**Background**

People in small kitchens, and families who don't want to heat a full-size oven for a snack, need a countertop toaster oven that toasts, bakes, broils and keeps food warm. It sells to North American homes at a low to middle price, so cost matters in every piece. We plan 300,000 a year.

**Goals**

- Four slices of bread, 115 × 90 mm each, lie flat on a rack of at least 240 × 185 mm. The rack carries 30 N, spread out, when pushed in.
- Food 60 mm tall fits above the rack, and can be watched as it cooks.
- Heating power is 1,000 to 1,300 W.
- The user can set from 110 to 200 °C, and a time up to at least 25 minutes. At the end the oven signals and switches off. It can also be left on.
- The door opens with one hand and no more than 10 N, through at least 85°. It stays shut and stays open by itself. Open, it clears the counter by at least 10 mm.
- The open door takes 20 N pressed down at the handle without damage, and the oven does not tip.
- Rack, drippings and crumbs come out by hand for washing.

**Constraints**

- At most 430 mm wide, 310 mm deep and 240 mm high over everything that sticks out, standing against a wall.
- At most 3.8 kg with its cord.
- 120 V, 60 Hz, from a grounded 15 A household outlet (NEMA 5-15).
- UL 1026 for household cooking appliances, including a heat control that sticks on. Counter and wall must stay safe.
- Grease, steam, crumbs and wet cloths, daily for years.
- Our plant has coil-fed and transfer presses, roll forming, wire bending, welding, injection and compression moulding, painting and plating. Suppliers offer castings, machined parts, glass, heating elements, switches, electronics, springs, cord sets and fasteners.

The designer's answer:

**Room for four slices**

1. **Chamber.** Slices laid two by two cover 230 × 180 mm. The rack is 270 × 207 mm overall, in a chamber 274 mm wide. From the rack's wires to the guard under the upper heater there is 72 mm, for food of 60 mm.

2. **Controls beside the chamber.** A row below it would need about 48 mm for a dial and its scale. On a body whose top is at 208 mm that makes 256 mm, over the 240 allowed. Beside it, the bay fits in a 390 mm width, and rising heat passes it by.

**Heat, and keeping it from the controls**

3. **Two quartz heaters, one low and one high.** They glow sooner than metal-sheathed rods, which suits toast. Each is rated 575 W at 60 V, and they lie in series: 2 × 575 = 1,150 W, or 9.6 A at 120 V. In parallel each coil would need 120²/575 = 25 ohms instead of 6.3, so a longer or finer wire. The price is that one broken coil stops both.

4. **Guards and reflector.** Perforated stainless channels keep food off the tubes, and a plain one shades the roof. All have 0.5 mm at each end to grow. The heaters slide in through the right wall behind screwed retainers, so they can be changed without opening the chamber's welds.

5. **Clockwork timer and bimetal thermostat.** An electronic control needs a supply, a relay and a board that survives the warm bay. A clockwork switch rings and cuts the power by itself. It turns 270° for 30 minutes, and 45° the other way for stay-on. Four slots in the right wall let the chamber warm the thermostat.

6. **Safety.** A one-shot 240 °C cut-out on the right wall backs up a stuck thermostat. Chassis and cover are earthed. Twenty-eight slots in the base let in air under the controls, and slots high on the right side and in the back let it out. The feet hold the body 30 mm up, and two 35 mm spacers keep it off the wall.

**A door that stays where it is put**

7. **Hinged at its foot.** A side-hung door 284 mm wide would sweep that far over the counter; this one reaches about 175 mm. It opens 95° from a 10° backward lean, which leaves the handle about 12 mm above the counter. The chamber's floor rises 3° toward the front, so that the crumb tray slides out over the open door.

8. **One link and one spring.** A catch with plain stays would let the door drop once released. Here an arm on the door's right end draws a slotted link over a stud and stretches a spring. The rate is 69,000 × 0.9⁴ / (8 × 8.1³ × 55) = 0.19 N/mm. The pull is 0.19 × (119.5 − 66) = 10 N shut and 0.19 × (156 − 66) = 17 N open. It closes the door from about 20°. Further out it roughly balances the door, and friction on the stud holds it.

9. **The 20 N case.** At 95° the end of the link's slot meets the stud. The handle lies 168 mm from the pivots and the link pulls at 22.4 mm, so the link carries 20 × 168 / 22.4 = 150 N.
   - Link, S355, 1.2 mm: with 16 N from the spring, 166 / (6.6 × 1.2) = 21 MPa beside the slot.
   - Arm, S355, 2 mm: 166 × 16.8 / 16.3 = 171 MPa of in-plane bending at its root. That is half the yield, which leaves room for the link's 1.8 mm sideways offset.
   - Rail, S355, 1.2 mm: its right end passes the whole twist. With the spring's share that is 166 × 22.4 = 3,720 N·mm. As an open channel without help from the glass it sees 3,720 × 1.2 / (42.7 × 1.2³ / 3) = 181 MPa in shear. In shear S355 yields near 205 MPa; mild steel could give way.
   - A 26 × 20 × 1.5 mm plate spreads the stud's pull into the 0.6 mm wall.
   - Feet, glass-filled PBT: a toe sets the front pads 16 mm ahead of the body. Without rack, pan and tray the oven weighs about 32 N, centred some 95 mm behind its front with the door open. It rocks only from 32 × (95 + 16) / (162 − 16) = 24 N; pads under the feet's screws, 25 mm behind the front, would let it rock from 32 × (95 − 25) / (162 + 25) = 12 N. Each front toe carries up to (32 + 20) / 2 = 26 N, which bends it with 26 × 32 / 42 = 20 MPa; the plastic breaks near 130 MPa cool, and at about half that when warm. The same foot serves at the back, where its toe ends short of the wall.

10. **Glass and handle.** The 3.2 mm toughened pane stands 17.5 mm deep in silicone in the rail, so it never touches bare metal. Phenolic posts carry a glass-filled PBT grip with 20 mm for fingers behind it. A 0.4 mm stainless facing covers the grip.

**A thin shell that holds its shape**

11. **Sheet of 0.6 mm.** Mass and cost both ask for thin metal, so the shape gives the stiffness. The stainless front is one drawn shell. The galvanised walls have pressed ribs that also guide the rack. A painted cover laps the front's rim by 7 mm, which hides its cut edge. It is of 0.5 mm sheet, since 0.6 mm would add 0.16 × 0.1 × 7.85 = 0.126 kg and take the oven over 3.8 kg.

12. **Rack, pan and tray.** The rack frame is 3.5 mm wire with fourteen 2 mm cross wires. With 30 N spread out, its front wire takes 15 × 267 / 8 / 4.21 = 119 MPa. The aluminium pan slides on two runners under the rack. It is 0.6 mm thick like the crumb tray, 27 g lighter than at 0.8 mm.

**Making 300,000 a year**

- Progressive dies: base, roof, guards, reflector, retainers, spring anchor, crumb tray. Each piece's bends keep one inside radius, and holes stay clear of them.
- Blank, draw or press, then trim and pierce: front, walls, back panel, pan. Sides slope, and holes come last so that they stay true.
- Cover: pierced, embossed and blanked flat, folded, then powder coated with its threads masked.
- Pierced and blanked: ear, arm, link, stud plate. Roll-formed: rail and handle facing.
- Rack: bent and cut wire, resistance-welded, then plated.
- Injection moulded: handle, knobs, lens, feet (with a slide that forms the front above the toe), spacers. Compression moulded: pads and bumpers.
- Cold headed by a supplier: pivot pins, link rivet and wall stud.
- Coiled by a supplier: door spring.
- Bought: glass, heaters, thermostat, timer, cut-out, lamp, cord set, bushing, splices, clips, screws and blind rivets.

**Putting it together**

1. Stand the left wall on the base and enter the guards and reflector. Add the right wall, already fitted with plate, anchor, link, stud and cut-out, then the roof. Spot-weld.
2. Slide in the heaters, screw on their retainers and join their left leads.
3. Fit controls, lens, lamp and bumpers to the front. Rivet it to the walls and screw it to the base.
4. Build the door, hang it on its pins and clip them. Set the link rivet with the door open, and hook on the spring.
5. Thread the cord through the loose back panel, wire up and bolt the earth.
6. Slide on the cover, then screw on back panel, spacers and feet, and snap in the cord's bushing. Press on pads and knobs.
7. Slide in tray, rack and pan, and test heat, insulation and earth.

**Check against the brief**

- Rack area: met, 270 × 207 mm for 240 × 185. Food height: met, 72 mm for 60, seen through the glass.
- Rack load: met when pushed in, 119 MPa; even soft C10 wire yields only near 180.
- Rack drawn out: missed. Nothing stops it, and it droops a few degrees when drawn well out. To keep hot food from sliding off, rack and ribs need a stop that catches while the rack still lies level, and lets go when its front is lifted. Where it sits, and how much play between the ribs lets the rack tilt free, have to be worked out and tried with food on the rack.
- Power: met, 1,150 W by the heaters' rating, between 1,000 and 1,300. Outlet: met, 9.6 A of its 15 A, through a grounded 5-15P plug.
- Temperature: to be tested. The scale runs from 95 to 230 °C, but the thermostat sits outside the chamber and must be calibrated on a heated sample.
- Time, signal, switch-off and stay-on: met, 30 minutes for 25.
- Door angle: met, 95° for 85°.
- Counter clearance: to be tested. It is about 12 mm as drawn, but 0.3 mm of play at the pins and link can take 0.3 × 168 / 22.4 = 2 mm of it. That leaves the bare 10 mm, so the link's slot has to end about 0.3 mm sooner, with the tray's path over the door checked again.
- Door pull, staying shut and staying open: to be tested; the pull is estimated at 5 N.
- 20 N on the open door, damage: to be tested. The pieces above pass by calculation; welds, stud joint, glass bedding and the sheet over the front feet need a pull.
- 20 N on the open door, tipping: met by calculation. With rack, pan and tray taken out, the oven rocks forward from an estimated 24 N.
- Washing by hand: met; rack, pan and crumb tray slide out over the open door without tools.
- Grease, steam and wet cloths for years: not shown. Zinc lasts to about 200 °C in long use, and the scale goes to 230 °C. The chamber's sheets need an aluminised coating, unless measured wall temperatures spare the zinc. Paint, spring and stud need an endurance run.
- Size: met, 390 × 290 × 215 mm over toes, spacers and handle, within 430 × 310 × 240.
- Mass: to be tested. The pieces come to 3.63 kg, and cord and wires to about 0.15 kg: 3.63 + 0.15 = 3.78 kg. That leaves 20 g for the rack's stop and for sheet above its nominal thickness, so a sample must be weighed complete with its cord. If it is too heavy, the sheet must be ordered to a tighter thickness or a piece lightened. The stiffness and threads of the 0.5 mm cover need a test too.
- UL 1026, counter and wall temperatures: to be tested, with the cut-out's margin.
- Price: not costed; pieces, tools and assembly have to be priced before release.

The rack's stop is not yet in the model that follows. It holds up the release, because hot food could land on someone.

design.py (build123d, millimetres) builds the pieces and their assembly, and ends with product, the parts list, where each made piece names the folder of its shop programs. Its other words: bodies: what moves as one, the first standing still; joins: how the copies of a body hold; joints: a tree, each at 0 in the pose drawn; after: joints that move first; holds_by: the pair that keeps a setting, or hand, or load; stops: copies that meet at the end of a range; loops: pins that close a linkage; springs: their two ends; cables: drawn only; order: each copy with the way it comes from, and how far; show: about six seconds of the product at work; comes_out: pulls right out; along: threaded on before the wire is fixed; in_place: wound, tied or threaded where it sits; carries: the load of its use; yearly: how many are made in a year; spec: the ratings, loads, sizes and flows of such a product. Part 1 of 2:

FILE: design.py
"""Two-dial toaster oven, 120 V, 1150 W."""
import math
from functools import cache

from build123d import *


ZINC_SHEET = "galvanised steel DX51D"
STAINLESS, STEEL, ALUMINIUM, WIRE, HOT_PLASTIC = "stainless steel 430", "steel DC01", "aluminium 3003-H14", "cold-heading steel C10C", "PBT-GF30"
STRONG_STEEL, SPRING_STEEL, PHENOLIC = "structural steel S355", "stainless steel 304", "bakelite"

# Body
WIDTH, DEPTH, BOTTOM, TOP = 390, 230, 30, 208
T, BEND = 0.6, 1  # body sheet and its inside bend radius
COVER_T = 0.5  # the cover is thinner to save weight, and its powder coat fills the 0.1 left to its neighbours
TOP_R, BOTTOM_R, EDGE_R = 15, 8, 6
FACE_R, FACE_Z = 430, 34  # the front is an arc that stands upright at FACE_Z
SEAM, LAP = 12, 7  # the cover begins SEAM behind the face and laps the frame's rim
TURN_UNDER, UNDER_R, SIDE_FLANGE, TOP_FLANGE, ROOF_TAB = 30, 7, 10, 14, 10  # the cover's flanges
VENT_Y, VENT_Z, VENT_FIELD, VENT_SUNK = 142, 159.5, (136, 42, 3), 2.4  # the field is sunk no deeper than the sheet can be embossed
VENTS, VENT_PITCH, VENT_L, VENT_W = 12, 11, 32, 4.5
CLEAR, THREAD, COLLAR, RIVET_HOLE = 3.4, 3, 0.8, 3.3  # holes and tapped collars for M3 screws, and holes for 3.2 blind rivets

# Chamber
MID_X, CHAMBER_W, ROOF_Z = 163, 274, 195
FLOOR_Z, FLOOR_RISE = 35, 3  # from the back the floor rises so many degrees, so that the crumb tray runs out over the open door
LEFT, RIGHT, WALL_Z = MID_X - CHAMBER_W / 2, MID_X + CHAMBER_W / 2, (33, 205)
WALL_FLANGE, WALL_FOOT = 11, (50, 180)  # the walls stand on a flange between these y
MOUTH_W, MOUTH_Z, LUG_X, LUG_Z, LUG_R = 272, (46, 185), 133.5, (81, 160), 3.8
RIB_Y, RIB_Z, RIB_L, RIB_W, RIB_H, RIB_SLOPE = 125, (87.5, 104), 164, 8, 6.5, 20
BULGE, BULGE_Z = (200, 100, 22), 113  # depth
ROOF_RIB, ROOF_RIB_Y = (190, 8, 3, 2), (85, 185)
HEATER_Y, HEATER_Z, TUBE_D, TUBE_L, CAP, CAP_NECK, CAP_X, TERMINAL = 124, (54, 181), 11, 262, 16, 12, 126, 143
LEAD_OUT = TERMINAL + 5  # the coil's ends lie inside the caps, and only insulated wire comes out
LEAD_X, BUTT_D, BUTT_L = 11, 3.6, 15  # the heaters' left leads meet in a butt splice between wall and cover
GUARD_GAP, GUARD_TAB, GUARD_PITCH, GUARD_HOLES, GUARD_PLAY = 10, 10, 12.5, 21, 0.5
CAP_PLAY, RETAINER, RETAINER_PITCH = 0.4, (54, 19, 3), 44
SENSING_Y, SENSING_Z, SENSING_SLOT = 54, (118, 126, 134, 142), (24, 3)  # slots in the right wall that let the chamber warm the thermostat
CORD_AT, EARTH_AT, CUTOUT_AT, CUTOUT_PITCH = (345, 47), (335, 200), (90, 150), 24
CORD_D, CORD_HOLE = 9, (15.9, 14.3)  # HSJO 16/3 heater cord, and the standard hole for its bushing

# Controls
PANEL_X, PANEL_W, PANEL_Z, PANEL_SUNK = 347, 62, (42.5, 187), 1.5
DIAL_Z, LENS_Z, LENS_HOLE = (135, 74), 173, (16, 6.6, 1.5)
KNOB_D, KNOB_H, WELL, SCALE_R = 38, 8.5, 3.5, 23
HEAT_MARKS = (0, 90, 110, 128, 146, 180, 210, 242, 255, 305)  # degrees clockwise from the left
TIME_MARKS = (-45, 0, 18, 27, 36, 45, 54, 63, 90, 180, 270)
SHAFT_D, SHAFT_FLAT, SHAFT_TIP, CONTROL_PITCH = 6, 4.6, 6.3, 28  # standard 6 mm flatted shaft and two M4 holes
BAR_PINS, BAR_PIN_D, CLIP_T, CLIP_L = (-11, 8), 2.4, 0.3, 5.2

# Door: its own frame lies on the pivots, with z up the glass
PIVOT_Y, PIVOT_Z, LEAN, OPEN = 6, 35.5, 10, 95  # open, it lies under the crumb tray's path with its handle 12 above the counter
DOOR_W, DOOR_GAP, PLAY, SEAT = 284, 4.2, 0.2, 4.7
RECESS_W = DOOR_W + 2 * DOOR_GAP
RAIL_T, RAIL_BEND, RAIL_Y, RAIL_Z, EAR_T, EAR_R, SLEEVE_L = 1.2, 1.8, -2.9, (-3.7, 17), 2, 3.9, 3
RAIL_W = DOOR_W - 2 * EAR_T
PIN_D, PIN_HEAD, PIN_L, PIN_GROOVE = 3, (5.6, 1), 6.5, (2.3, -1.4, -0.75)  # groove for a DIN 6799 clip
GLASS_W, GLASS_T, GLASS_Z, BED = 279, 3.2, (-1.5, 170.5), 0.6
GLASS_Y = RAIL_Y + RAIL_T + BED
HANDLE_W, PLATE_Z, POST_X, POST_Z, GRIP_Y, GRIP_Z, GRIP_BACK, FACING_T = 131, (148, 172.5), 51.5, 160, -31, 166, 7, 0.4
WASHER_T, HANDLE_SCREW = 0.6, (3.5, 38, 7, 1.3)  # low heads pass between glass and seat, and under the crumb tray
BUMPER_X, BUMPER_Z = 30, 167.5
ARM_Y, ARM_Z, LINK_T, LINK_W, HOOK = 12, 34, 1.2, 12, (86, 12)  # the spring hooks on at HOOK from the link's rivet
LINK_X = MID_X + DOOR_W / 2 + PLAY + LINK_T / 2
LINK_SLOT = (LINK_X - 4.8, LINK_X + 2.7, 48.5, 80)  # x and z of the link's slot in the frame: the rivet passes at both ends of the door's side play
GUIDE, RIVET_D, RIVET_TAIL, RIVET_HEAD = (44, 68), 5, 3, (8, 1)  # y and z of the stud that guides the link
HEADED_TAIL = RIVET_TAIL - 0.15  # a rivet's tail enters its hole freely, and swells to fill it as it is set
STUD_PLATE = (26, 20, 1.5)  # begins behind the tip of the shut door's arm
STUD_L = LINK_X + LINK_T / 2 + 1 - RIGHT - T - STUD_PLATE[2]
SPRING_D, SPRING_WIRE, EYE_W, EYE_D, EYE_BACK = 9, 0.9, 6, 2.5, 0.8  # an eye's middle lies EYE_BACK behind the hook's wire
ANCHOR, ANCHOR_T, ANCHOR_FOOT = (172, 185), 1, 13.5  # y and z of the spring's rear hook: it shuts the door from ajar, and balances it further open

# Rack, pan and crumb tray
RACK_W, RACK_Y, RACK_R, FRAME_D = 267, (25, 228.2), 10, 3.5
WIRES, WIRE_PITCH, WIRE_D = 14, 18, 2
RUNNER_D, RUNNER_R, RUNNER_L, RUNNER_DROP, RUNNER_IN = 2.5, 3.5, 176, 9, 12
PAN, PAN_BOWL, PAN_T = (231, 198, 22), (202.5, 166, 11), 0.6
TRAY_W, TRAY_L, TRAY_T, TRAY_RIM, TRAY_LIP, TRAY_TAB = 270, 213, 0.6, 2.8, 7.5, 11
RAMP_L, RAMP_SLOPE, LIP_W = 5, 30, 256  # the nose is ramped to ride over the handle's screws
SLOPE = math.radians(RIB_SLOPE)
RACK_Z = RIB_Z[0] + RIB_W / 2 + (RIB_H - (CHAMBER_W - RACK_W) / 2) * math.tan(SLOPE) + T * math.tan(math.pi / 4 - SLOPE / 2) + FRAME_D / 2 / math.cos(SLOPE)

# Feet
FOOT_X, FOOT_Y, PAD_D, PAD_H, FOOT_BORE, FOOT_FLOOR, SPACER_L = 20.5, 25.5, 12.5, 2, 7.6, 2.5, 35
HEEL, KEY = 18.5, (3, 1.5, 2.5)  # a key on the heel stands in a slot of cover and base
TOE, TOE_H = 42, 7  # the pad stands TOE ahead of the foot's screw, so that a push on the open door doesn't tip the oven

UP = (Align.CENTER, Align.CENTER, Align.MIN)
DOWN = (Align.CENTER, Align.CENTER, Align.MAX)
CUT, KEEP = Mode.SUBTRACT, Mode.INTERSECT


def facing(point, way):
    return Plane(point, z_dir=way).location


def on_panel(z):
    """A place on the sunk control panel, with z pointing out of it."""
    return Location((PANEL_X, FACE_R, FACE_Z), (90 - math.degrees(math.asin((z - FACE_Z) / FACE_R)), 0, 0)) * Pos(0, 0, FACE_R - PANEL_SUNK)


def on_seat(x, z):
    """A place on the door's seat, with z pointing out of it."""
    lean = math.radians(LEAN)
    return Location((x, PIVOT_Y + (z - PIVOT_Z) * math.tan(lean) + SEAT / math.cos(lean), z), (90 - LEAN, 0, 0))


def on_back(x, z):
    """A place on the back panel, with z pointing out of it."""
    return facing((x, DEPTH + T, z), (0, 1, 0))


def link_at(angle):
    """Where the link lies when the door is open by angle."""
    pin = (DOOR * Rot(angle, 0, 0) * Pos(LINK_X - MID_X, ARM_Y, ARM_Z)).position
    return Location(pin, (math.degrees(math.atan2(GUIDE[1] - pin.Z, GUIDE[0] - pin.Y)), 0, 0))


DOOR = Location((MID_X, PIVOT_Y, PIVOT_Z), (-LEAN, 0, 0))
FLOOR = Location((MID_X, DEPTH, FLOOR_Z), (-FLOOR_RISE, 0, 0))
DIALS = [on_panel(z) for z in DIAL_Z]
CONTROLS = [dial * Pos(0, 0, -WELL - T) for dial in DIALS]
PIVOTS = [DOOR * Location((s * (RECESS_W / 2 + T), 0, 0), (0, s * 90, 0)) for s in (-1, 1)]
BUMPERS = [DOOR * facing((s * BUMPER_X, SEAT, BUMPER_Z), (0, -1, 0)) for s in (-1, 1)]
HEATERS = [Location((MID_X, HEATER_Y, z), (180 * k, 0, 0)) for k, z in enumerate(HEATER_Z)]
TUBES = [heater * Pos(T / 2, 0, 0) for heater in HEATERS]  # midway between the left wall and the retainers
RETAINERS = [Plane((RIGHT + T, HEATER_Y, z), x_dir=(0, 1, 0), z_dir=(1, 0, 0)).location for z in HEATER_Z]
STUD = Plane((RIGHT + T, *GUIDE), x_dir=(0, 1, 0), z_dir=(1, 0, 0)).location
FEET = [Location((x, y, 0), (0, 0, turn)) for y, turn in ((FOOT_Y, 0), (DEPTH - FOOT_Y, 180)) for x in (FOOT_X, WIDTH - FOOT_X)]
CUTOUT = Plane((RIGHT + T, *CUTOUT_AT), x_dir=(0, 1, 0), z_dir=(1, 0, 0)).location
BUSHING = Location((CORD_AT[0], DEPTH + T, CORD_AT[1]), (-90, 0, 0))
PLUG = Location((200, DEPTH + 45, 8.3), (90, 90, 0))
SPLICE = facing((335, 185, 62), (0, 0, 1))
BUTT = Location((LEAD_X, HEATER_Y, sum(HEATER_Z) / 2))
EARTH = Location((*EARTH_AT, BOTTOM + 2 * T), (0, 0, 90))
RACK = Location((MID_X, sum(RACK_Y) / 2, RACK_Z))
SPRING_FROM, SPRING_TO = (link_at(0) * Pos(0, *HOOK)).position, Vector(LINK_X, *ANCHOR)
SPRING, SPRING_L = Plane(SPRING_FROM, x_dir=(1, 0, 0), z_dir=SPRING_TO - SPRING_FROM).location, (SPRING_TO - SPRING_FROM).length

# Screw and rivet places: z points out of the head
FRAME_RIVETS = [on_seat(MID_X + s * LUG_X, z) for s in (-1, 1) for z in LUG_Z]
SILL_SCREW = facing((326, 14.5, BOTTOM), (0, 0, -1))
COVER_SCREWS = [on_back(x, z) for x in (6, WIDTH - 6) for z in (60, 160)]
SPACERS = [on_back(x, TOP - 9) for x in (100, WIDTH - 100)]
CORD_SCREWS = [on_back(CORD_AT[0] + s * 17, CORD_AT[1]) for s in (-1, 1)]
ROOF_SCREW = on_back(WIDTH / 2, ROOF_Z + 5.5)
BACK_SCREWS = [*COVER_SCREWS, *CORD_SCREWS, ROOF_SCREW]
CONTROL_SCREWS = [dial * Pos(s * CONTROL_PITCH / 2, 0, -WELL) for dial in DIALS for s in (-1, 1)]
CUTOUT_SCREWS = [CUTOUT * Location((s * CUTOUT_PITCH / 2, 0, -T), (180, 0, 0)) for s in (-1, 1)]
CUTOUT_NUTS = [CUTOUT * Pos(s * CUTOUT_PITCH / 2, 0, 0.8) for s in (-1, 1)]
RETAINER_HOLES = [Location((s * RETAINER_PITCH / 2, 0, -T), (180, 0, 0)) for s in (-1, 1)]
RETAINER_SCREWS = [plate * hole for plate in RETAINERS for hole in RETAINER_HOLES]
FOOT_HOLES = [foot * Location((0, 0, BOTTOM), (180, 0, 0)) for foot in FEET]
WASHERS = [DOOR * facing((s * POST_X, GLASS_Y + GLASS_T, POST_Z), (0, 1, 0)) for s in (-1, 1)]


def box(x0, x1, y0, y1, z0, z1):
    return Solid.make_box(x1 - x0, y1 - y0, z1 - z0, Plane((x0, y0, z0)))


def holes(places, d):
    """Holes through the sheet at each place."""
    return [place * Solid.make_cylinder(d / 2, 5, Plane.XY.offset(-2.5)) for place in places]


def tube(outside, inside, length):
    with BuildPart() as ring:
        Cylinder(outside / 2, length, align=UP)
        Cylinder(inside / 2, length, align=UP, mode=CUT)
    return ring.part


def collars(places, t=T):
    """Drawn and tapped collars on the far face of the second sheet, t thick, under each screw's head."""
    return [place * Pos(0, 0, -T - t - COLLAR) * Solid.make_cylinder((THREAD + t) / 2, COLLAR) for place in places]


def key_slots():
    """Slots for the feet's keys."""
    with BuildPart() as slots:
        with BuildSketch(*[Plane(foot * Pos(0, HEEL - KEY[1] / 2, BOTTOM)) for foot in FEET]):
            SlotCenterToCenter(KEY[0], KEY[1] + 0.5)
        extrude(amount=2, both=True)
    return slots.part


def bent(points, t=T, r=BEND):
    """The section of a bent sheet about its middle line; r is the inside radius, or one for each bend."""
    with BuildSketch() as section:
        with BuildLine():
            FilletPolyline(*points, radius=[v + t / 2 for v in r] if isinstance(r, tuple) else r + t / 2)
        trace(line_width=t)
    return section.sketch


def mound(length, width, height, corner, slope, r, d=0):
    """A drawn shape on z = 0, by the sizes of its top; d gives the same shape a sheet's thickness further out."""
    grow = 2 * d * math.tan(math.radians(45 - slope / 2)) + 2 * (height + 1) * math.tan(math.radians(slope))
    with BuildPart() as shape:
        with BuildSketch(Plane.XY.offset(d - 1)):
            if length == width:
                Circle((width + grow) / 2)
            else:
                RectangleRounded(length + grow, width + grow, corner + grow / 2)
        extrude(amount=height + 1, taper=slope)
        if r:
            fillet(shape.faces().sort_by(Axis.Z)[-1].edges(), r + d)
    return shape.part


def emboss(length, width, corner, height):
    """A stamped emboss on z = 0, with walls at 45 degrees."""
    return mound(length, width, height, corner, 45, 0) & box(-length, length, -length, length, 0, height)


def behind_face(sunk=0, back=0):
    """All that lies behind the curved front."""
    return Solid.make_cylinder(FACE_R - sunk, 2 * WIDTH, Plane((-WIDTH / 2, FACE_R + back, FACE_Z), x_dir=(0, 1, 0), z_dir=(1, 0, 0)))


def body_outline(inset):
    with BuildSketch() as outline:
        with Locations((WIDTH / 2, (TOP - T + BOTTOM) / 2)):
            Rectangle(WIDTH - 2 * (T + inset), TOP - T - BOTTOM - 2 * inset)
        fillet(outline.vertices().group_by(Axis.Y)[-1], TOP_R - T - inset)
        fillet(outline.vertices().group_by(Axis.Y)[0], BOTTOM_R - inset)
    return outline.sketch


@cache
def frame_form(d):
    """The front frame as a solid, d under its outer face."""
    with BuildPart() as panel:
        with BuildSketch(Plane.XZ.offset(10)):
            with Locations((PANEL_X, sum(PANEL_Z) / 2)):
                RectangleRounded(PANEL_W + 2 + 0.8 * d, PANEL_Z[1] - PANEL_Z[0] + 2 + 0.8 * d, 7 + 0.4 * d)
        extrude(amount=-60)
        add(behind_face(PANEL_SUNK + d), mode=CUT)
        chamfer(panel.faces().sort_by(Axis.Y)[-1].edges(), 2.5)
        fillet(panel.faces().sort_by(SortBy.AREA)[-2:].sort_by(Axis.Y)[-1].edges(), 1 + d)
    with BuildPart() as recess:
        with BuildSketch(Plane(DOOR).offset(-20)):
            with Locations((0, SEAT - 20)):
                RectangleRounded(RECESS_W + 2 * d, 40 + 2 * d, 1.5 + d)
        extrude(amount=220)
    wells = [dial * Rot(180, 0, 0) * mound(KNOB_D, KNOB_D, WELL, 0, 30, 1, d) for dial in DIALS]
    with BuildPart() as form:
        with BuildSketch(Plane.XZ.offset(10)):
            add(body_outline(d))
        extrude(amount=-90)
        add(behind_face(d), mode=KEEP)
        fillet(form.faces().sort_by(Axis.Y)[0].edges(), EDGE_R - d)
        for hollow, r in ((recess.part, 2.5), (panel.part, 2), *((well, 1.8) for well in wells)):
            add(hollow, mode=CUT)
            fillet(form.edges(Select.NEW), r - d)
    return form.part


@cache
def scales():
    """The arcs and dots of both dials, coined 0.15 deep."""
    with BuildPart() as marks:
        for dial, angles in zip(DIALS, (HEAT_MARKS, TIME_MARKS)):
            with BuildSketch(Plane(dial)):
                with BuildLine():
                    CenterArc((0, 0), SCALE_R, 180 - angles[-1], angles[-1] - angles[0])
                trace(line_width=0.5)
                with Locations(*[Vector(-SCALE_R - 0.3, 0).rotate(Axis.Z, -a) for a in angles]):
                    Circle(0.7)
            extrude(amount=1.2, both=True)
        add(behind_face(PANEL_SUNK + 0.15), mode=CUT)
    return marks.part


def frame_windows():
    """The chamber's mouth with its four rivet lugs, and the link's slot."""
    with BuildSketch() as windows:
        with Locations((MID_X, sum(MOUTH_Z) / 2)):
            Rectangle(MOUTH_W, MOUTH_Z[1] - MOUTH_Z[0])
        with Locations(*[(MID_X + s * LUG_X, z) for s in (-1, 1) for z in LUG_Z]):
            Circle(LUG_R, mode=CUT)
        fillet(windows.vertices().filter_by(lambda v: v.Y > MOUTH_Z[0] + 1), 4)
        x0, x1, z0, z1 = LINK_SLOT
        with Locations(((x0 + x1) / 2, (z0 + z1) / 2)):
            RectangleRounded(x1 - x0, z1 - z0, 0.6)
    return windows.sketch


FRAME_HOLES = [(FRAME_RIVETS, RIVET_HOLE), ([SILL_SCREW], CLEAR), (BUMPERS, 3.5), (CONTROL_SCREWS, 4.3), (CONTROLS, 10), (PIVOTS, PIN_D + PLAY)]


def make_front_frame():
    with BuildPart() as frame:
        add(frame_form(0))
        add(scales(), mode=CUT)
        add(frame_form(T), mode=CUT)
        add(behind_face(0, SEAM + LAP), mode=CUT)
        with BuildSketch(Plane.XZ):
            add(frame_windows())
        extrude(amount=-45, mode=CUT)
        with BuildSketch(Plane(on_panel(LENS_Z))):
            RectangleRounded(*LENS_HOLE)
        extrude(amount=2, both=True, mode=CUT)
        for places, d in FRAME_HOLES:
            add(holes(places, d), mode=CUT)
    return frame.part


VENT_PLANES = [Plane((x, VENT_Y, VENT_Z), x_dir=(0, 1, 0), z_dir=(s, 0, 0)) for x, s in ((COVER_T, 1), (WIDTH - COVER_T, -1))]
RIGHT_VENTS = [(k - (VENTS - 1) / 2) * VENT_PITCH for k in range(VENTS)]
LEFT_VENTS = [y for y in RIGHT_VENTS if abs(VENT_Y + y - HEATER_Y) > 25]  # the field stays shut over the heaters' lead


def make_cover():
    t = COVER_T
    m, end = t / 2, DEPTH - t - BEND
    with BuildPart() as cover:
        with BuildSketch(Plane.XZ):
            add(bent([(TURN_UNDER, BOTTOM + m), (m, BOTTOM + m), (m, TOP - m), (WIDTH - m, TOP - m), (WIDTH - m, BOTTOM + m), (WIDTH - TURN_UNDER, BOTTOM + m)], t=t, r=(UNDER_R - t, TOP_R - t, TOP_R - t, UNDER_R - t)))
        extrude(amount=end, dir=(0, 1, 0))
        add(behind_face(0, SEAM), mode=KEEP)
        add(box(-1, WIDTH + 1, 0, SEAM + LAP + 0.5, 0, BOTTOM + 3), mode=CUT)  # clears the frame's rim
        with BuildSketch(Plane.YZ.offset(TOP_R + 3), Plane.YZ.offset((WIDTH + ROOF_TAB) / 2 + 2)):  # rear flanges, with a gap for the roof's tab
            add(bent([(end - 1, TOP - m), (DEPTH - m, TOP - m), (DEPTH - m, TOP - TOP_FLANGE)], t))
        extrude(amount=(WIDTH - ROOF_TAB) / 2 - TOP_R - 5, dir=(1, 0, 0))
        with BuildSketch(Plane.XY.offset(BOTTOM + UNDER_R + 3)):
            for x, s in ((0, 1), (WIDTH, -1)):
                add(bent([(x + s * m, end - 1), (x + s * m, DEPTH - m), (x + s * SIDE_FLANGE, DEPTH - m)], t))
        extrude(amount=TOP - TOP_R - BOTTOM - UNDER_R - 6, dir=(0, 0, 1))
        for side, vents in zip(VENT_PLANES, (LEFT_VENTS, RIGHT_VENTS)):
            add(side * emboss(*VENT_FIELD, VENT_SUNK))
            add(side.offset(-t) * emboss(*VENT_FIELD, VENT_SUNK), mode=CUT)
            with BuildSketch(side):
                with Locations(*[(y, 0) for y in vents]):
                    SlotOverall(VENT_L, VENT_W, rotation=90)
            extrude(amount=VENT_SUNK + 1, mode=CUT)
        add(collars(COVER_SCREWS + SPACERS, t))
        add(holes(FOOT_HOLES, CLEAR) + holes(COVER_SCREWS + SPACERS, THREAD), mode=CUT)
        add(key_slots(), mode=CUT)
    return cover.part

def with_rear_tab(sheet, x, width, low, high):
    """The sheet, whose underside is at low, with a tab bent up against the back panel between two reliefs."""
    start = DEPTH - 2 * T - BEND
    with BuildPart() as tabbed:
        add(sheet)
        add(box(x - width / 2 - 1.5, x + width / 2 + 1.5, start, DEPTH, low - 1, low + 2), mode=CUT)
        with BuildSketch(Plane.YZ.offset(x)):
            add(bent([(start, low + T / 2), (DEPTH - T / 2, low + T / 2), (DEPTH - T / 2, high)]))
        extrude(amount=width / 2, both=True)
    return tabbed.part


def cord_hole(play=0):
    with BuildSketch() as hole:
        with Locations(CORD_AT):
            Circle(CORD_HOLE[0] / 2 + play)
            Rectangle(2 * CORD_HOLE[0], CORD_HOLE[1] + 2 * play, mode=KEEP)  # two flats keep the bushing from turning
    return hole.sketch


def base_form(d):
    """What lies under the base, to d below its upper face."""
    with BuildPart() as form:
        add(FLOOR * box(d - CHAMBER_W / 2, CHAMBER_W / 2 - d, -DEPTH, 1, -20, -d))
        fillet(form.faces().sort_by(Axis.Z)[-1].edges().filter_by(Plane.YZ), BEND + T - d)
        add(box(0, WIDTH, -10, DEPTH + 10, 0, BOTTOM + 2 * T - d))
        fillet(form.edges(Select.NEW).filter_by(Axis.Y), BEND + d)
    return form.part

def make_base():
    """The raised middle is the chamber's floor."""
    screws = [SILL_SCREW, *FOOT_HOLES, *CORD_SCREWS]
    with BuildPart() as base:
        add(box(9, WIDTH - 9, 14, DEPTH - 0.5, BOTTOM, MOUTH_Z[0] + 5))
        add(base_form(0), mode=KEEP)
        add(base_form(T), mode=CUT)
        with BuildSketch(Plane.XY.offset(BOTTOM + T)):
            with Locations((SILL_SCREW.position.X, 14)):
                RectangleRounded(24, 13, 3)  # tongue on the frame's rim
        extrude(amount=T)
        with BuildSketch(Plane.XY.offset(BOTTOM)):
            with Locations((336, 120)), GridLocations(24, 10, 2, 14):
                SlotOverall(21, 4.5)  # cooling air for the controls
        extrude(amount=2, mode=CUT)
        add(with_rear_tab(base.part, CORD_AT[0], 46, BOTTOM + T, CORD_AT[1] + 12), mode=Mode.REPLACE)  # takes the cord's pull
        with BuildSketch(Plane.XZ.offset(-DEPTH)):
            add(cord_hole())
        extrude(amount=T, mode=CUT)
        add(collars(screws))
        add(holes(screws, THREAD) + holes([EARTH], 4.3), mode=CUT)
        add(key_slots(), mode=CUT)
    return base.part


def make_roof():
    m = T / 2
    with BuildPart() as roof:
        with BuildSketch(Plane.XZ.offset(-30)):
            add(bent([(LEFT + m, WALL_Z[1]), (LEFT + m, ROOF_Z + m), (RIGHT - m, ROOF_Z + m), (RIGHT - m, WALL_Z[1])]))
        extrude(amount=DEPTH - 31, dir=(0, 1, 0))
        add(DOOR * box(-200, 200, -20, SEAT + T + 1, 0, 200), mode=CUT)
        for y in ROOF_RIB_Y:
            add(Pos(MID_X, y, ROOF_Z + T) * emboss(*ROOF_RIB))
            add(Pos(MID_X, y, ROOF_Z) * emboss(*ROOF_RIB), mode=CUT)
        add(with_rear_tab(roof.part, WIDTH / 2, ROOF_TAB, ROOF_Z, WALL_Z[1]), mode=Mode.REPLACE)
        add(collars([ROOF_SCREW]))
        add(holes([ROOF_SCREW], THREAD), mode=CUT)
    return roof.part


@cache
def wall_form(d):
    """What lies outside the left wall, to d inside its outer face."""
    side = Plane((LEFT - T, 0, 0), x_dir=(0, 1, 0), z_dir=(1, 0, 0))
    ribs = [side * Pos(RIB_Y, z) * mound(RIB_L, RIB_W, RIB_H, 3, RIB_SLOPE, 1.5, d) for z in RIB_Z]
    beads = [side * Location((HEATER_Y + s * 42, 59), s * 60) * mound(22, 4, 2.5, 1.8, 45, 1, d) for s in (-1, 1)]
    with BuildPart() as form:
        add(box(0, LEFT - T + d, -20, DEPTH - T + d, BOTTOM + 3 * T - d, 220))
        corners = form.faces().sort_by(Axis.X)[-1].edges()
        fillet([corners.sort_by(Axis.Y)[-1], corners.sort_by(Axis.Z)[0]], BEND + d)
        add((DOOR * box(-200, 0, -80, SEAT + T + d, -50, 220)) & box(0, LEFT + 14, -20, DEPTH, 50, 220))
        fillet(form.edges(Select.NEW).filter_by(Plane.YZ).sort_by(SortBy.LENGTH)[-1], BEND + T - d)
        for shape in ribs + beads:
            add(shape)
            fillet(form.edges(Select.NEW), 1.2 + T - d)
    return form.part


def wall_windows(cap):
    """Holes that take cap of the heaters' ends, and slots for the tabs of the guards and the reflector."""
    with BuildSketch() as windows:
        for z, sides in zip(HEATER_Z, ((1,), (-1, 1))):
            with Locations((HEATER_Y, z)):
                RectangleRounded(cap + CAP_PLAY, cap + CAP_PLAY, 1)
                with Locations(*[(0, s * (GUARD_GAP + T / 2)) for s in sides]):
                    Rectangle(GUARD_TAB + 0.4, T + 0.4)
    return windows.sketch


def right_windows():
    """The heaters go in and come out on this side."""
    with BuildSketch() as windows:
        add(wall_windows(CAP))
        with Locations(*[(SENSING_Y, z) for z in SENSING_Z]):
            SlotOverall(*SENSING_SLOT)
    return windows.sketch


def rivet_tab():
    with BuildSketch() as tab:  # wide at its root
        Circle(LUG_R)
        Polygon((-6, -10), (2.7, -2.6), (2.7, 2.6), (-6, 10))
    return tab.sketch


WALL_HOLES = [(FRAME_RIVETS, RIVET_HOLE)]
RIGHT_WALL_HOLES = [([STUD], RIVET_TAIL), (CUTOUT_SCREWS + RETAINER_SCREWS, CLEAR)]


@cache
def make_left_wall():
    edge = SEAT + 2 * T + BEND
    with BuildPart() as tab:
        extrude(rivet_tab(), 5, both=True)
    with BuildPart() as wall:
        add(wall_form(T))
        add(wall_form(0), mode=CUT)
        add(box(LEFT - WALL_FLANGE, LEFT + 8, 0, DEPTH + 1, *WALL_Z) + box(LEFT - WALL_FLANGE, LEFT + 8, *WALL_FOOT, BOTTOM, WALL_Z[1]), mode=KEEP)
        add(box(0, WIDTH, DEPTH - 3, DEPTH + 1, TOP - TOP_FLANGE - 1, TOP), mode=CUT)  # room for the cover's rear flange
        tabs = [place * tab.part for place in FRAME_RIVETS[:2]]
        add(DOOR * box(-200, 0, -20, edge, -20, 200) - tabs, mode=CUT)  # leaves two rivet tabs behind the frame
        with BuildSketch(Plane.YZ):
            add(wall_windows(CAP_NECK))
        extrude(amount=LEFT + 1, mode=CUT)
        for places, d in WALL_HOLES:
            add(holes(places, d), mode=CUT)
    return wall.part


def make_right_wall():
    with BuildPart() as wall:
        add(make_left_wall().mirror(Plane.YZ.offset(MID_X)))
        with BuildSketch(Plane.YZ.offset(RIGHT)):
            add(right_windows())
        extrude(amount=T, mode=CUT)
        for places, d in RIGHT_WALL_HOLES:
            add(holes(places, d), mode=CUT)
    return wall.part


def make_heater_retainer():
    """Screwed over the right wall's window, it carries the cap's neck and stops its shoulder."""
    with BuildPart() as retainer:
        with BuildSketch():
            RectangleRounded(*RETAINER)
            RectangleRounded(CAP_NECK + CAP_PLAY, CAP_NECK + CAP_PLAY, 1, mode=CUT)
        extrude(amount=T)
        add(collars(RETAINER_HOLES))
        add(holes(RETAINER_HOLES, THREAD), mode=CUT)
    return retainer.part


def dish(length, width, height, corner, slope, r, d):
    """A flat sheet with a drawn hollow, as the solid under it, to d above its underside."""
    with BuildPart() as form:
        add(box(-260, 260, -125, 125, -10, d))
        add(mound(length, width, height, corner, slope, r, d))
        fillet(form.edges(Select.NEW), r - d)
    return form.part


def back_form(d):
    return Location((MID_X, DEPTH, BULGE_Z), (-90, 0, 0)) * dish(*BULGE, 12, 35, 4, d)


def back_windows():
    with BuildSketch() as windows:
        with Locations((CORD_AT[0], 135)), GridLocations(0, 10, 1, 11):
            SlotOverall(36, 4)  # vents
        add(cord_hole(0.4))  # only the base's tab locates the bushing
    return windows.sketch


def make_back_panel():
    with BuildPart() as back:
        with BuildSketch(Plane.XZ.offset(-DEPTH)):
            add(body_outline(0.6))
        extrude(amount=-30)
        add(back_form(T), mode=KEEP)
        add(back_form(0), mode=CUT)
        with BuildSketch(Plane.XZ.offset(-DEPTH)):
            add(back_windows())
        extrude(amount=-2, mode=CUT)
        add(holes(BACK_SCREWS + SPACERS, CLEAR), mode=CUT)
    return back.part


def guard(half, flange):
    """A channel over a heater, with a tab at each end that passes through the wall."""
    z = GUARD_GAP + T / 2
    with BuildPart() as channel:
        with BuildSketch(Plane.YZ):
            add(bent([(-half - flange[0], z - flange[1]), (-half, z), (half, z), (half + flange[0], z - flange[1])]))
        extrude(amount=CHAMBER_W / 2 - GUARD_PLAY, both=True)  # room to grow when hot
        with BuildSketch(Plane.XY.offset(GUARD_GAP)):
            RectangleRounded(CHAMBER_W + 8, GUARD_TAB, 1.5)
        extrude(amount=T)
    return channel.part


def make_lower_guard():
    with BuildPart() as lower:
        add(guard(12, (0, 3.5)))
        with Locations((0, 0, GUARD_GAP)), GridLocations(GUARD_PITCH, 15, GUARD_HOLES, 2):
            Cylinder(1.75, 2, mode=CUT)
        with BuildSketch(Plane.XY.offset(GUARD_GAP)):  # lets the glow through
            with GridLocations(GUARD_PITCH, 0, GUARD_HOLES, 1):
                RectangleRounded(9.5, 8, 1.5)
        extrude(amount=T, mode=CUT)
    return lower.part


def make_upper_guard():
    with BuildPart() as upper:
        add(guard(9, (8, 8)))
        for s in (-1, 1):
            with BuildSketch(Plane((0, s * 13.2, GUARD_GAP + T / 2 - 4.2), x_dir=(1, 0, 0), z_dir=(0, s, 1))):
                with GridLocations(GUARD_PITCH, 0, GUARD_HOLES, 1):
                    RectangleRounded(3, 7, 0.6)
                with GridLocations(GUARD_PITCH, 0, GUARD_HOLES - 1, 1):
                    Circle(1.75)
            extrude(amount=1, both=True, mode=CUT)
        with BuildSketch(Plane.XY.offset(GUARD_GAP)):  # lets the glow through
            with GridLocations(GUARD_PITCH, 0, GUARD_HOLES, 1):
                RectangleRounded(10, 14, 1.5)
        extrude(amount=T, mode=CUT)
    return upper.part


def make_reflector():
    return guard(10, (7, 4))  # shades the roof, and throws the upper heater's glow down


def make_crumb_tray():
    m, half, heel, back, corner = TRAY_T / 2, TRAY_W / 2, RAMP_L + 0.5 - TRAY_L, -0.25, 2 * TRAY_T
    with BuildPart() as tray:
        with BuildSketch(Plane.YZ):
            with BuildLine():
                FilletPolyline((heel, m), (back - m, m), (back - m, TRAY_RIM), radius=TRAY_T + m)
                knee = JernArc((heel, m), (-1, 0), TRAY_T + m, -RAMP_SLOPE)
                ramp = PolarLine(knee @ 1, RAMP_L, 180 - RAMP_SLOPE)
                nose = JernArc(ramp @ 1, ramp % 1, TRAY_T + m, RAMP_SLOPE - 90)
                PolarLine(nose @ 1, TRAY_TAB, 90)
            trace(line_width=TRAY_T)
        extrude(amount=half, both=True)
        with BuildSketch(Plane.XZ):  # the front lip rises to a finger tab
            Polygon((0, -1), (LIP_W / 2, -1), (LIP_W / 2, TRAY_LIP), (54, TRAY_LIP), (41, TRAY_TAB), (0, TRAY_TAB))
            fillet(vertices().filter_by(lambda v: v.X > 1 and v.Y > 1), 3)
            mirror(about=Plane.YZ)
        extrude(amount=DEPTH, mode=KEEP)
        with BuildSketch(Plane.XZ.offset(-heel - corner)):
            add(bent([(m - half, TRAY_RIM), (m - half, m), (half - m, m), (half - m, TRAY_RIM)], TRAY_T, TRAY_T))
        extrude(amount=back - heel - 2 * corner, dir=(0, 1, 0))
    return tray.part


def pan_form(d):
    return Location((0, 0, PAN_T), (180, 0, 0)) * dish(*PAN_BOWL, 12, 15, 3.5, d)


def make_pan():
    with BuildPart() as pan:
        with BuildSketch():
            RectangleRounded(*PAN)
        extrude(amount=20, both=True)
        add(pan_form(PAN_T), mode=KEEP)
        add(pan_form(0), mode=CUT)
    return pan.part


def bent_wire(points, d, r):
    with BuildPart() as rod:
        with BuildLine() as path:
            FilletPolyline(*points, radius=r)
        with BuildSketch(Plane(points[0], z_dir=Vector(points[1]) - Vector(points[0]))):
            Circle(d / 2)
        sweep(path=path.wire())
    return rod.part


RACK_X, RACK_HALF = RACK_W / 2, (RACK_Y[1] - RACK_Y[0]) / 2
RACK_PATH = [(WIRE_PITCH / 2 + 0.1, RACK_HALF, 0), (RACK_X, RACK_HALF, 0), (RACK_X, -RACK_HALF, 0), (-RACK_X, -RACK_HALF, 0), (-RACK_X, RACK_HALF, 0), (WIRE_PITCH / 2 - 0.1, RACK_HALF, 0)]
RUNNER_PATH = [(x, s * RUNNER_L / 2, z) for s in (-1, 1) for x, z in ((0, 4.5), (0, -RUNNER_DROP), (RUNNER_IN, -RUNNER_DROP))[::-s]]
WIRE_L = 2 * RACK_HALF + FRAME_D


def make_rack_frame():
    return bent_wire(RACK_PATH, FRAME_D, RACK_R)  # its ends are butt-welded together under a cross wire


def make_rack_wire():
    with BuildPart() as rod:
        Cylinder(WIRE_D / 2, WIRE_L, rotation=(90, 0, 0))
    return rod.part


def make_pan_runner():
    return bent_wire(RUNNER_PATH, RUNNER_D, RUNNER_R)


def make_door_rail():
    m, (z0, z1) = RAIL_T / 2, RAIL_Z
    rear = GLASS_Y + GLASS_T + BED + m
    with BuildPart() as rail:
        with BuildSketch(Plane.YZ):
            add(bent([(RAIL_Y + m, z1), (RAIL_Y + m, z0 + m), (rear, z0 + m), (rear, z1 - 1)], RAIL_T, RAIL_BEND))
        extrude(amount=RAIL_W / 2, both=True)
    return rail.part


def hinge_plate(arm):
    """An end plate of the rail, with the pivot's hole; on the right it goes on as an arm for the link."""
    top = RAIL_Z[1]
    with BuildPart() as plate:
        with BuildSketch(Plane.YZ):
            with BuildLine():
                foot = [(RAIL_Y, top), (-EAR_R, 4), (-EAR_R, -EAR_R), (EAR_R, -EAR_R)]
                if arm:
                    FilletPolyline(*foot, (EAR_R, top - 2.5), (ARM_Y + 7.5, ARM_Z + 2.5), (ARM_Y - 2, ARM_Z + 7.5), radius=[2, 6, 3, 3.6, 6, 4.5, 4.5], close=True)
                else:
                    FilletPolyline(*foot, (EAR_R, top), radius=[1, 6, 3, 3.6, 1], close=True)
            make_face()
            Circle((PIN_D + PLAY) / 2, mode=CUT)
            if arm:
                with Locations((ARM_Y, ARM_Z)):
                    Circle(RIVET_TAIL / 2, mode=CUT)
        extrude(amount=EAR_T, dir=(1, 0, 0))
    return plate.part


def make_hinge_ear():
    return hinge_plate(False)


def make_hinge_arm():
    return hinge_plate(True)


def make_door_glass():
    with BuildPart() as glass:
        with BuildSketch(Plane.XZ.offset(-GLASS_Y)):
            with Locations((0, sum(GLASS_Z) / 2)):
                RectangleRounded(GLASS_W, GLASS_Z[1] - GLASS_Z[0], 5)
            with Locations((-POST_X, POST_Z), (POST_X, POST_Z)):
                Circle(2.5, mode=CUT)
        extrude(amount=-GLASS_T)
    return glass.part


def make_glass_bed():
    """Fills the channel to its floor, and stops short of the pivots."""
    half = RAIL_W / 2 - 4
    with BuildPart() as bed:
        add(box(-half, half, GLASS_Y - BED, GLASS_Y + GLASS_T + BED, RAIL_Z[0] + RAIL_T, RAIL_Z[1] - 1))
        fillet(bed.edges().filter_by(Axis.X).group_by(Axis.Z)[0], RAIL_BEND)
        add(make_door_glass(), mode=CUT)
    return bed.part


def post(inset, y0, y1):
    """A handle post between y0 and y1; its underside rises to the grip."""
    with BuildPart() as shape:
        for y, z, high, wide in ((y0, POST_Z - 0.5, 16, 11.5), (y1, POST_Z + 1, 11, 10)):
            with BuildSketch(Plane.XZ.offset(-y)):
                with Locations((0, z)):
                    RectangleRounded(wide - 2 * inset, high - 2 * inset, 4.5 - inset)
        loft()
    return shape.part


def make_handle_bracket():
    top = GRIP_Y + GRIP_BACK - FACING_T
    with BuildPart() as bracket:
        with BuildSketch(Plane.XZ.offset(-GLASS_Y)) as plate:
            with Locations((0, sum(PLATE_Z) / 2)):
                Rectangle(HANDLE_W, PLATE_Z[1] - PLATE_Z[0])
            fillet(plate.vertices().group_by(Axis.Y)[0], 4)
        extrude(amount=3, taper=2)
        with BuildSketch(Plane.XZ.offset(3 - GLASS_Y)):
            with Locations((0, sum(PLATE_Z) / 2)):
                RectangleRounded(HANDLE_W - 2.6, PLATE_Z[1] - PLATE_Z[0] - 2.6, 2.8)
        extrude(amount=-0.5, mode=CUT)  # leaves a raised rim
        with BuildSketch(Plane.XZ.offset(-GLASS_Y)):
            with Locations((0, PLATE_Z[1] - 0.9)):
                Rectangle(HANDLE_W, 1.8)
        extrude(amount=-GLASS_T, taper=2)  # lip over the glass's edge
        with Locations((-POST_X, 0, 0), (POST_X, 0, 0)):
            add(post(0, GLASS_Y - 2, top))
            add(post(2.2, GLASS_Y, top + 2.5), mode=CUT)
            with Locations((0, top, POST_Z)):
                Cylinder(2, 6, rotation=(90, 0, 0), mode=CUT)
    return bracket.part


def grip_section(inset=0):
    with BuildSketch() as section:
        with BuildLine():
            FilletPolyline((GRIP_BACK, 9.4), (-4.6, 11), (-7.6, 0), (-4.6, -11), (GRIP_BACK, -9.4), radius=[2, 3, 26, 3, 2], close=True)
        make_face()
        if inset:
            offset(amount=-inset)
    return section.sketch


GRIP_WIDEST = grip_section().edges().filter_by(GeomType.CIRCLE).sort_by(Axis.Y)[-1].arc_center.X
FACING_W, GRIP_BEVEL = HANDLE_W - 4, 1.2


def make_handle_grip():
    half, screw_z = HANDLE_W / 2, POST_Z - GRIP_Z
    with BuildPart() as pocket:  # cored out under the facing
        with BuildSketch(Plane.XZ.offset(8)):
            RectangleRounded(FACING_W - 2, 16, 2)
        extrude(amount=-12.5, taper=4)
        with BuildSketch(Plane.XZ.offset(-5)):
            with Locations((-POST_X, screw_z), (POST_X, screw_z)):
                Circle(3.7)
        extrude(amount=9, taper=1, mode=CUT)
    with BuildPart() as grip:
        with BuildSketch(Plane.YZ):
            add(grip_section(FACING_T))  # rebated for the facing
        extrude(amount=half - GRIP_BEVEL)
        with BuildSketch(Plane.YZ.offset(FACING_W / 2 + 0.1)):
            add(grip_section())
        extrude(amount=half - GRIP_BEVEL - FACING_W / 2 - 0.1)
        extrude(grip.faces().sort_by(Axis.X)[-1], GRIP_BEVEL, taper=45)  # bevelled rim of the end
        mirror(about=Plane.YZ)
        with BuildSketch():  # draft on the ends
            Polygon((half - 0.4, -8), (half, GRIP_WIDEST), (half - 0.6, 8), (0.6 - half, 8), (-half, GRIP_WIDEST), (0.4 - half, -8))
        extrude(amount=15, both=True, mode=KEEP)
        add(pocket.part, mode=CUT)
        with Locations((-POST_X, 1, screw_z), (POST_X, 1, screw_z)):
            Cone(1.48, 1.36, 12, rotation=(90, 0, 0), mode=CUT)
    return grip.part


def make_handle_facing():
    with BuildPart() as strip:
        with BuildSketch(Plane.YZ):
            add(grip_section())
            add(grip_section(FACING_T), mode=CUT)
            with Locations((2, 0)):
                Rectangle(10, 30, align=(Align.MIN, Align.CENTER), mode=CUT)  # the legs hook past the grip's widest line
        extrude(amount=FACING_W / 2, both=True)
    return strip.part


def make_door_link():
    """The spring presses it on a stud, whose friction holds the balanced door; the end of its slot meets the stud when the door is open."""
    near, far = ((Vector(LINK_X, *GUIDE) - link_at(a).position).length for a in (0, OPEN))
    root, play = Vector(far + 2.5, 0), 0.4
    eye = Vector(HOOK) - (Vector(HOOK) - root).normalized() * EYE_BACK
    with BuildPart() as link:
        with BuildSketch(Plane.YZ):
            SlotCenterPoint((far / 2, 0), (far + 1, 0), LINK_W)
            SlotCenterPoint((root + eye) / 2, eye, EYE_W)
            SlotCenterPoint(((near + far) / 2 - 1, 0), (far - play / 2, 0), RIVET_D + play, mode=CUT)
            Circle((RIVET_D + PLAY) / 2, mode=CUT)
            with Locations(eye):
                Circle(EYE_D / 2, mode=CUT)
        extrude(amount=LINK_T / 2, both=True)
    return link.part


def make_spring_anchor():
    """A stepped tab on the right wall, with an eye for the spring's rear hook."""
    foot = RIGHT + T + ANCHOR_T / 2 - LINK_X
    with BuildPart() as anchor:
        with BuildSketch():
            add(bent([(0, -5), (0, 6.5), (foot, 6.5), (foot, 20)], ANCHOR_T))
        extrude(amount=5, both=True)
        with BuildSketch(Plane.YZ):
            SlotCenterPoint((7, 0), (EYE_BACK, 0), EYE_W)
            with Locations((ANCHOR_FOOT, 0)):
                RectangleRounded(8, 9, 1)
            with Locations((EYE_BACK, 0)):
                Circle(EYE_D / 2, mode=CUT)
        extrude(amount=6, both=True, mode=KEEP)
    return anchor.part


def rivet(shoulder, grip):
    """A shoulder rivet, set in a sheet under z = 0."""
    with BuildPart() as pin:
        Cylinder(RIVET_D / 2, shoulder, align=UP)
        Cylinder(RIVET_TAIL / 2, grip, align=DOWN)
        with Locations((0, 0, shoulder)):
            Cylinder(RIVET_HEAD[0] / 2, RIVET_HEAD[1], align=UP)
        with Locations((0, 0, -grip)):
            Cylinder(2.25, 0.8, align=DOWN)
    return pin.part


def make_link_rivet():
    return rivet(LINK_T + 2 * PLAY, EAR_T)


def make_wall_stud():
    return rivet(STUD_L, STUD_PLATE[2] + T)


def make_stud_plate():
    """Spreads the pull of the open door from the stud into the wall."""
    with BuildPart() as plate:
        with BuildSketch():
            RectangleRounded(*STUD_PLATE[:2], 3)
            Circle(RIVET_TAIL / 2, mode=CUT)
        extrude(amount=STUD_PLATE[2])
    return plate.part

def make_pivot_pin():
    with BuildPart() as pin:
        Cylinder(PIN_HEAD[0] / 2, PIN_HEAD[1], align=UP)
        Cylinder(PIN_D / 2, PIN_L, align=DOWN)
        d, z0, z1 = PIN_GROOVE
        add(Pos(0, 0, z0) * tube(PIN_D + 1, d, z1 - z0), mode=CUT)
    return pin.part


def turned(*points):
    """The solid of a profile (radius, z) about z."""
    with BuildPart() as shape:
        with BuildSketch(Plane.XZ):
            Polygon(*points)
        revolve(axis=Axis.Z)
    return shape.part


def make_door_spring():
    return tube(SPRING_D, SPRING_D - 2 * SPRING_WIRE, SPRING_L)  # hooked in the link and the anchor


def make_bumper():
    high = SEAT - GLASS_Y - GLASS_T
    return turned((0, -4), (1.2, -4), (2.25, -T - 0.6), (2.25, -T), (1.75, -T), (1.75, 0), (3.5, 0), (3.5, 1), (2.2, high), (0, high))

def shaft_section(grow=0):
    """The standard 6 mm flatted shaft."""
    with BuildSketch() as section:
        Circle(SHAFT_D / 2 + grow)
        with Locations((0, SHAFT_FLAT - SHAFT_D / 2 + grow)):
            Rectangle(2 * SHAFT_D, SHAFT_D, align=(Align.CENTER, Align.MIN), mode=CUT)
    return section.sketch


def make_knob():
    r = KNOB_D / 2
    with BuildPart() as ridge:
        with BuildSketch(Plane.YZ):
            with BuildLine():
                RadiusArc((11, 6), (5, KNOB_H), 10)
                Polyline((5, KNOB_H), (0, KNOB_H), (0, 3), (11, 3), (11, 6))
            make_face()
            mirror(about=Plane.YZ)
        extrude(amount=r, both=True)
        Cone(r - 0.3, r - 1, KNOB_H, align=UP, mode=KEEP)
    with BuildPart() as knob:
        Cone(r, r - 0.3, 6, align=UP)
        fillet(knob.edges().sort_by(Axis.Z)[-1], 2)
        add(ridge.part)
        Cone(r - 2, r - 2.4, 4, align=UP, mode=CUT)  # hollow
        with BuildSketch(Plane.XY.offset(4)):
            SlotOverall(31, 9)
        extrude(amount=SHAFT_TIP - 4, taper=10, mode=CUT)
        with Locations((0, 0, SHAFT_TIP)):
            Cone(5.1, 5.4, SHAFT_TIP + WELL - 1, align=DOWN)  # hub
        with Locations(*[(x, 0, KNOB_H) for x in BAR_PINS]):
            Cone(BAR_PIN_D / 2 - 0.05, BAR_PIN_D / 2 - 0.1, 4, align=UP)  # bonded in the bar's sockets
        with BuildSketch(Plane.XY.offset(SHAFT_TIP)):
            add(shaft_section(CLIP_T - 0.03))  # seat of the spring clip
        extrude(amount=-12, mode=CUT)
        with Locations((0, 0, SHAFT_TIP - CLIP_L)):
            Cone(3.6, 3.5, 5, align=DOWN, mode=CUT)  # lead-in
    return knob.part


def bar_form(d):
    with BuildPart() as form:
        with BuildSketch(Plane.XZ) as side:
            Polygon((d - 17.5, 0), (15.5 - d, 0), (14.5 - d, 4.5 - 0.7 * d), (6 - 0.2 * d, 8.5 - d), (d - 17, 7.5 - d))
            fillet(side.vertices().sort_by(Axis.Y)[-1], 20 - d)
            fillet(side.vertices().filter_by(lambda v: v.Y > 1 and abs(v.X) > 12.5), 2.5 - d)
        extrude(amount=6, both=True)
        with BuildSketch():
            Rectangle(40, 9.6 - 2 * d)
        extrude(amount=10, taper=2, mode=KEEP)
    return form.part


def make_knob_bar():
    r = BAR_PIN_D / 2
    socket = turned((r, 0), (r + 1, 0), (r + 1.1, 10), (r - 0.1, 10))
    with BuildPart() as bar:
        add(bar_form(0))
        fillet(bar.edges().filter_by(lambda e: e.center().Z > 0.1 and abs(e.center().Y) > 4), 0.8)
        add(bar_form(1.5) - [Pos(x, 0, 0) * socket for x in BAR_PINS], mode=CUT)  # hollow
    return bar.part


def make_lens():
    with BuildPart() as lens:
        with BuildSketch():
            RectangleRounded(20, 7.8, 2.8)
        extrude(amount=2)
        fillet(lens.faces().sort_by(Axis.Z)[-1].edges(), 1.5)
        Cone(3.1, 3.2, 10, align=DOWN)  # socket for the lamp
        with BuildSketch(Plane.XZ):  # sprung wings that catch behind the panel
            Polygon((2.5, -10), (4.8, -10), (LENS_HOLE[0] / 2 + 0.5, -T - 0.1), (LENS_HOLE[0] / 2 - 0.7, -T - 0.1), (4.1, -8.6), (2.5, -8.6))
            mirror(about=Plane.YZ)
        extrude(amount=1.5, both=True)
        Cone(2.15, 2.05, 10, align=DOWN, mode=CUT)
    return lens.part


def make_foot():
    with BuildPart() as foot:
        with BuildSketch(Plane.YZ):
            with BuildLine():
                Polyline((9, PAD_H), (-9.5, PAD_H), (-11.5, BOTTOM), (HEEL, BOTTOM))
                Bezier((HEEL, BOTTOM), (HEEL - 0.5, 9), (9, PAD_H))
            make_face()
        extrude(amount=10, both=True)
        with BuildSketch(Plane.XZ):
            Polygon((-7.75, PAD_H), (7.75, PAD_H), (9.5, BOTTOM), (-9.5, BOTTOM))
        extrude(amount=20, both=True, mode=KEEP)
        fillet(foot.edges().filter_by(lambda e: PAD_H + 1 < e.center().Z < BOTTOM - 1), 2.5)
        offset(amount=-1.5, openings=foot.faces().sort_by(Axis.Z)[-1])  # hollow
        with Locations((0, 0, PAD_H)):
            Cone(5.1, 4.8, BOTTOM - PAD_H, align=UP)  # screw well
        with BuildSketch(Plane.XY.offset(PAD_H + TOE_H)):
            with Locations((0, -(TOE + 11) / 2)):
                RectangleRounded(14, TOE + 3, 5)
        extrude(amount=-TOE_H, taper=2)  # toe
        with BuildSketch(Plane.XY.offset(PAD_H)):
            with Locations((0, -(TOE + 0.5) / 2)):
                RectangleRounded(10, TOE - 12.5, 1.5)
        extrude(amount=TOE_H - 2, taper=2, mode=CUT)  # cored out from below
        add(Pos(0, -TOE, 0) * turned((0, 0), (FOOT_BORE / 2, 0), (FOOT_BORE / 2, PAD_H + 3), (FOOT_BORE / 2 - 0.1, PAD_H + 5), (0, PAD_H + 5)), mode=CUT)  # the pad's socket
        with BuildSketch(Plane.XY.offset(BOTTOM)):
            with Locations((0, HEEL - KEY[1] / 2)):
                Rectangle(KEY[0], KEY[1] - 0.1)
        extrude(amount=KEY[2], taper=3)
        top = BOTTOM - FOOT_FLOOR
        add(turned((0, 0), (FOOT_BORE / 2, 0), (FOOT_BORE / 2, PAD_H + 3), (3.5, top), (CLEAR / 2, top), (CLEAR / 2, BOTTOM), (0, BOTTOM)), mode=CUT)
    return foot.part


def make_foot_pad():
    r = FOOT_BORE / 2 + 0.3
    return turned((0, 0), (PAD_D / 2 - 0.8, 0), (PAD_D / 2, 0.8), (PAD_D / 2, PAD_H), (r, PAD_H), (r, PAD_H + 3), (r - 0.6, PAD_H + 4.5), (1.8, PAD_H + 4.5), (1.6, PAD_H), (0, PAD_H))


def make_wall_spacer():
    return turned((CLEAR / 2, 0), (5.4, 0), (5.1, SPACER_L), (3.6, SPACER_L), (3.3, FOOT_FLOOR), (CLEAR / 2, FOOT_FLOOR))


# Bought parts
def make_heater_tube():
    with BuildPart() as quartz:
        Cylinder(TUBE_D / 2, TUBE_L, rotation=(0, 90, 0))
        Cylinder(TUBE_D / 2 - 1, TUBE_L, rotation=(0, 90, 0), mode=CUT)
    return quartz.part


def make_heater_cap():
    with BuildPart() as cap:
        with BuildSketch(Plane.YZ.offset(CAP_X)):
            RectangleRounded(CAP, CAP, 2)
            with Locations((-CAP / 2, 0), (CAP / 2, 0)):
                Rectangle(2, 5, mode=CUT)
        extrude(amount=(CHAMBER_W + T) / 2 - 0.5 - CAP_X)  # end play for the tube
        with BuildSketch(Plane.YZ.offset(CAP_X)):
            RectangleRounded(CAP_NECK, CAP_NECK, 1)
        extrude(amount=20)
        Cylinder(TUBE_D / 2, TUBE_L, rotation=(0, 90, 0), mode=CUT)
        Cylinder(1.5, 2 * TERMINAL, rotation=(0, 90, 0), mode=CUT)
    return cap.part


def make_heater_coil():
    with BuildPart() as coil:
        Cylinder(TUBE_D / 2 - 1.2, TUBE_L, rotation=(0, 90, 0))  # close-wound wire
        Cylinder(1.5, 2 * TERMINAL, rotation=(0, 90, 0))
    return coil.part


def control_plate(length, width, depth):
    """A control's mounting face, with its shaft bore and two M4 holes."""
    with BuildPart() as plate:
        with BuildSketch():
            RectangleRounded(length, width, 3)
        extrude(amount=-depth)
        Cylinder(SHAFT_D / 2 + 0.05, 16, mode=CUT)
        with GridLocations(CONTROL_PITCH, 0, 2, 1):
            Cylinder(3, 5, align=DOWN)
            Cylinder(2, 16, mode=CUT)
    return plate.part


def make_thermostat_bracket():
    with BuildPart() as bracket:
        add(control_plate(36, 14, 3))
        add(box(-6, 6, -26, -6, -3, -1.5))
        add(tube(10, SHAFT_D + 0.1, 5).moved(Pos(0, 0, -8)))
    return bracket.part


def make_thermostat_stack():
    with BuildPart() as stack:  # ceramic spacers, contact leaves, bimetal and two 6.3 mm tabs
        with Locations((0, -20, -3)):
            Cylinder(4.5, 24, align=DOWN)
        for z in (-13, -18, -24):
            add(box(-3.5, 3.5, -20, 8, z - 0.5, z))
        add(box(0, 16, -23.15, -16.85, -13.4, -12.6))
        add(box(-16, 0, -23.15, -16.85, -18.4, -17.6))
    return stack.part


def make_timer_case():
    with BuildPart() as case:
        add(control_plate(44, 44, 20))
        add(turned((0, -20), (3, -20), (3, -30), (19, -30), (21, -22), (22, -22), (20, -31.5), (0, -31.5)))  # bell
    return case.part


def make_timer_switch():
    with BuildPart() as switch:
        add(box(-15, 15, -29, -22, -19, -4))
        for x in (-8, 8):
            add(box(x - 3.15, x + 3.15, -26.9, -26.1, -28, -19))  # 6.3 mm tabs
    return switch.part


def make_knob_clip():
    with BuildPart() as clip:
        with BuildSketch(Plane.XY.offset(SHAFT_TIP)):  # its barbs bite into the knob and its flat springs on the shaft
            add(shaft_section(CLIP_T))
            add(shaft_section(-0.02), mode=CUT)
        extrude(amount=-CLIP_L)
    return clip.part


def make_glass_washer():
    return turned((1.8, -2.4), (2.3, -2.4), (2.3, 0), (4.5, 0), (4.5, WASHER_T), (1.8, WASHER_T))  # its neck keeps the screw off the glass
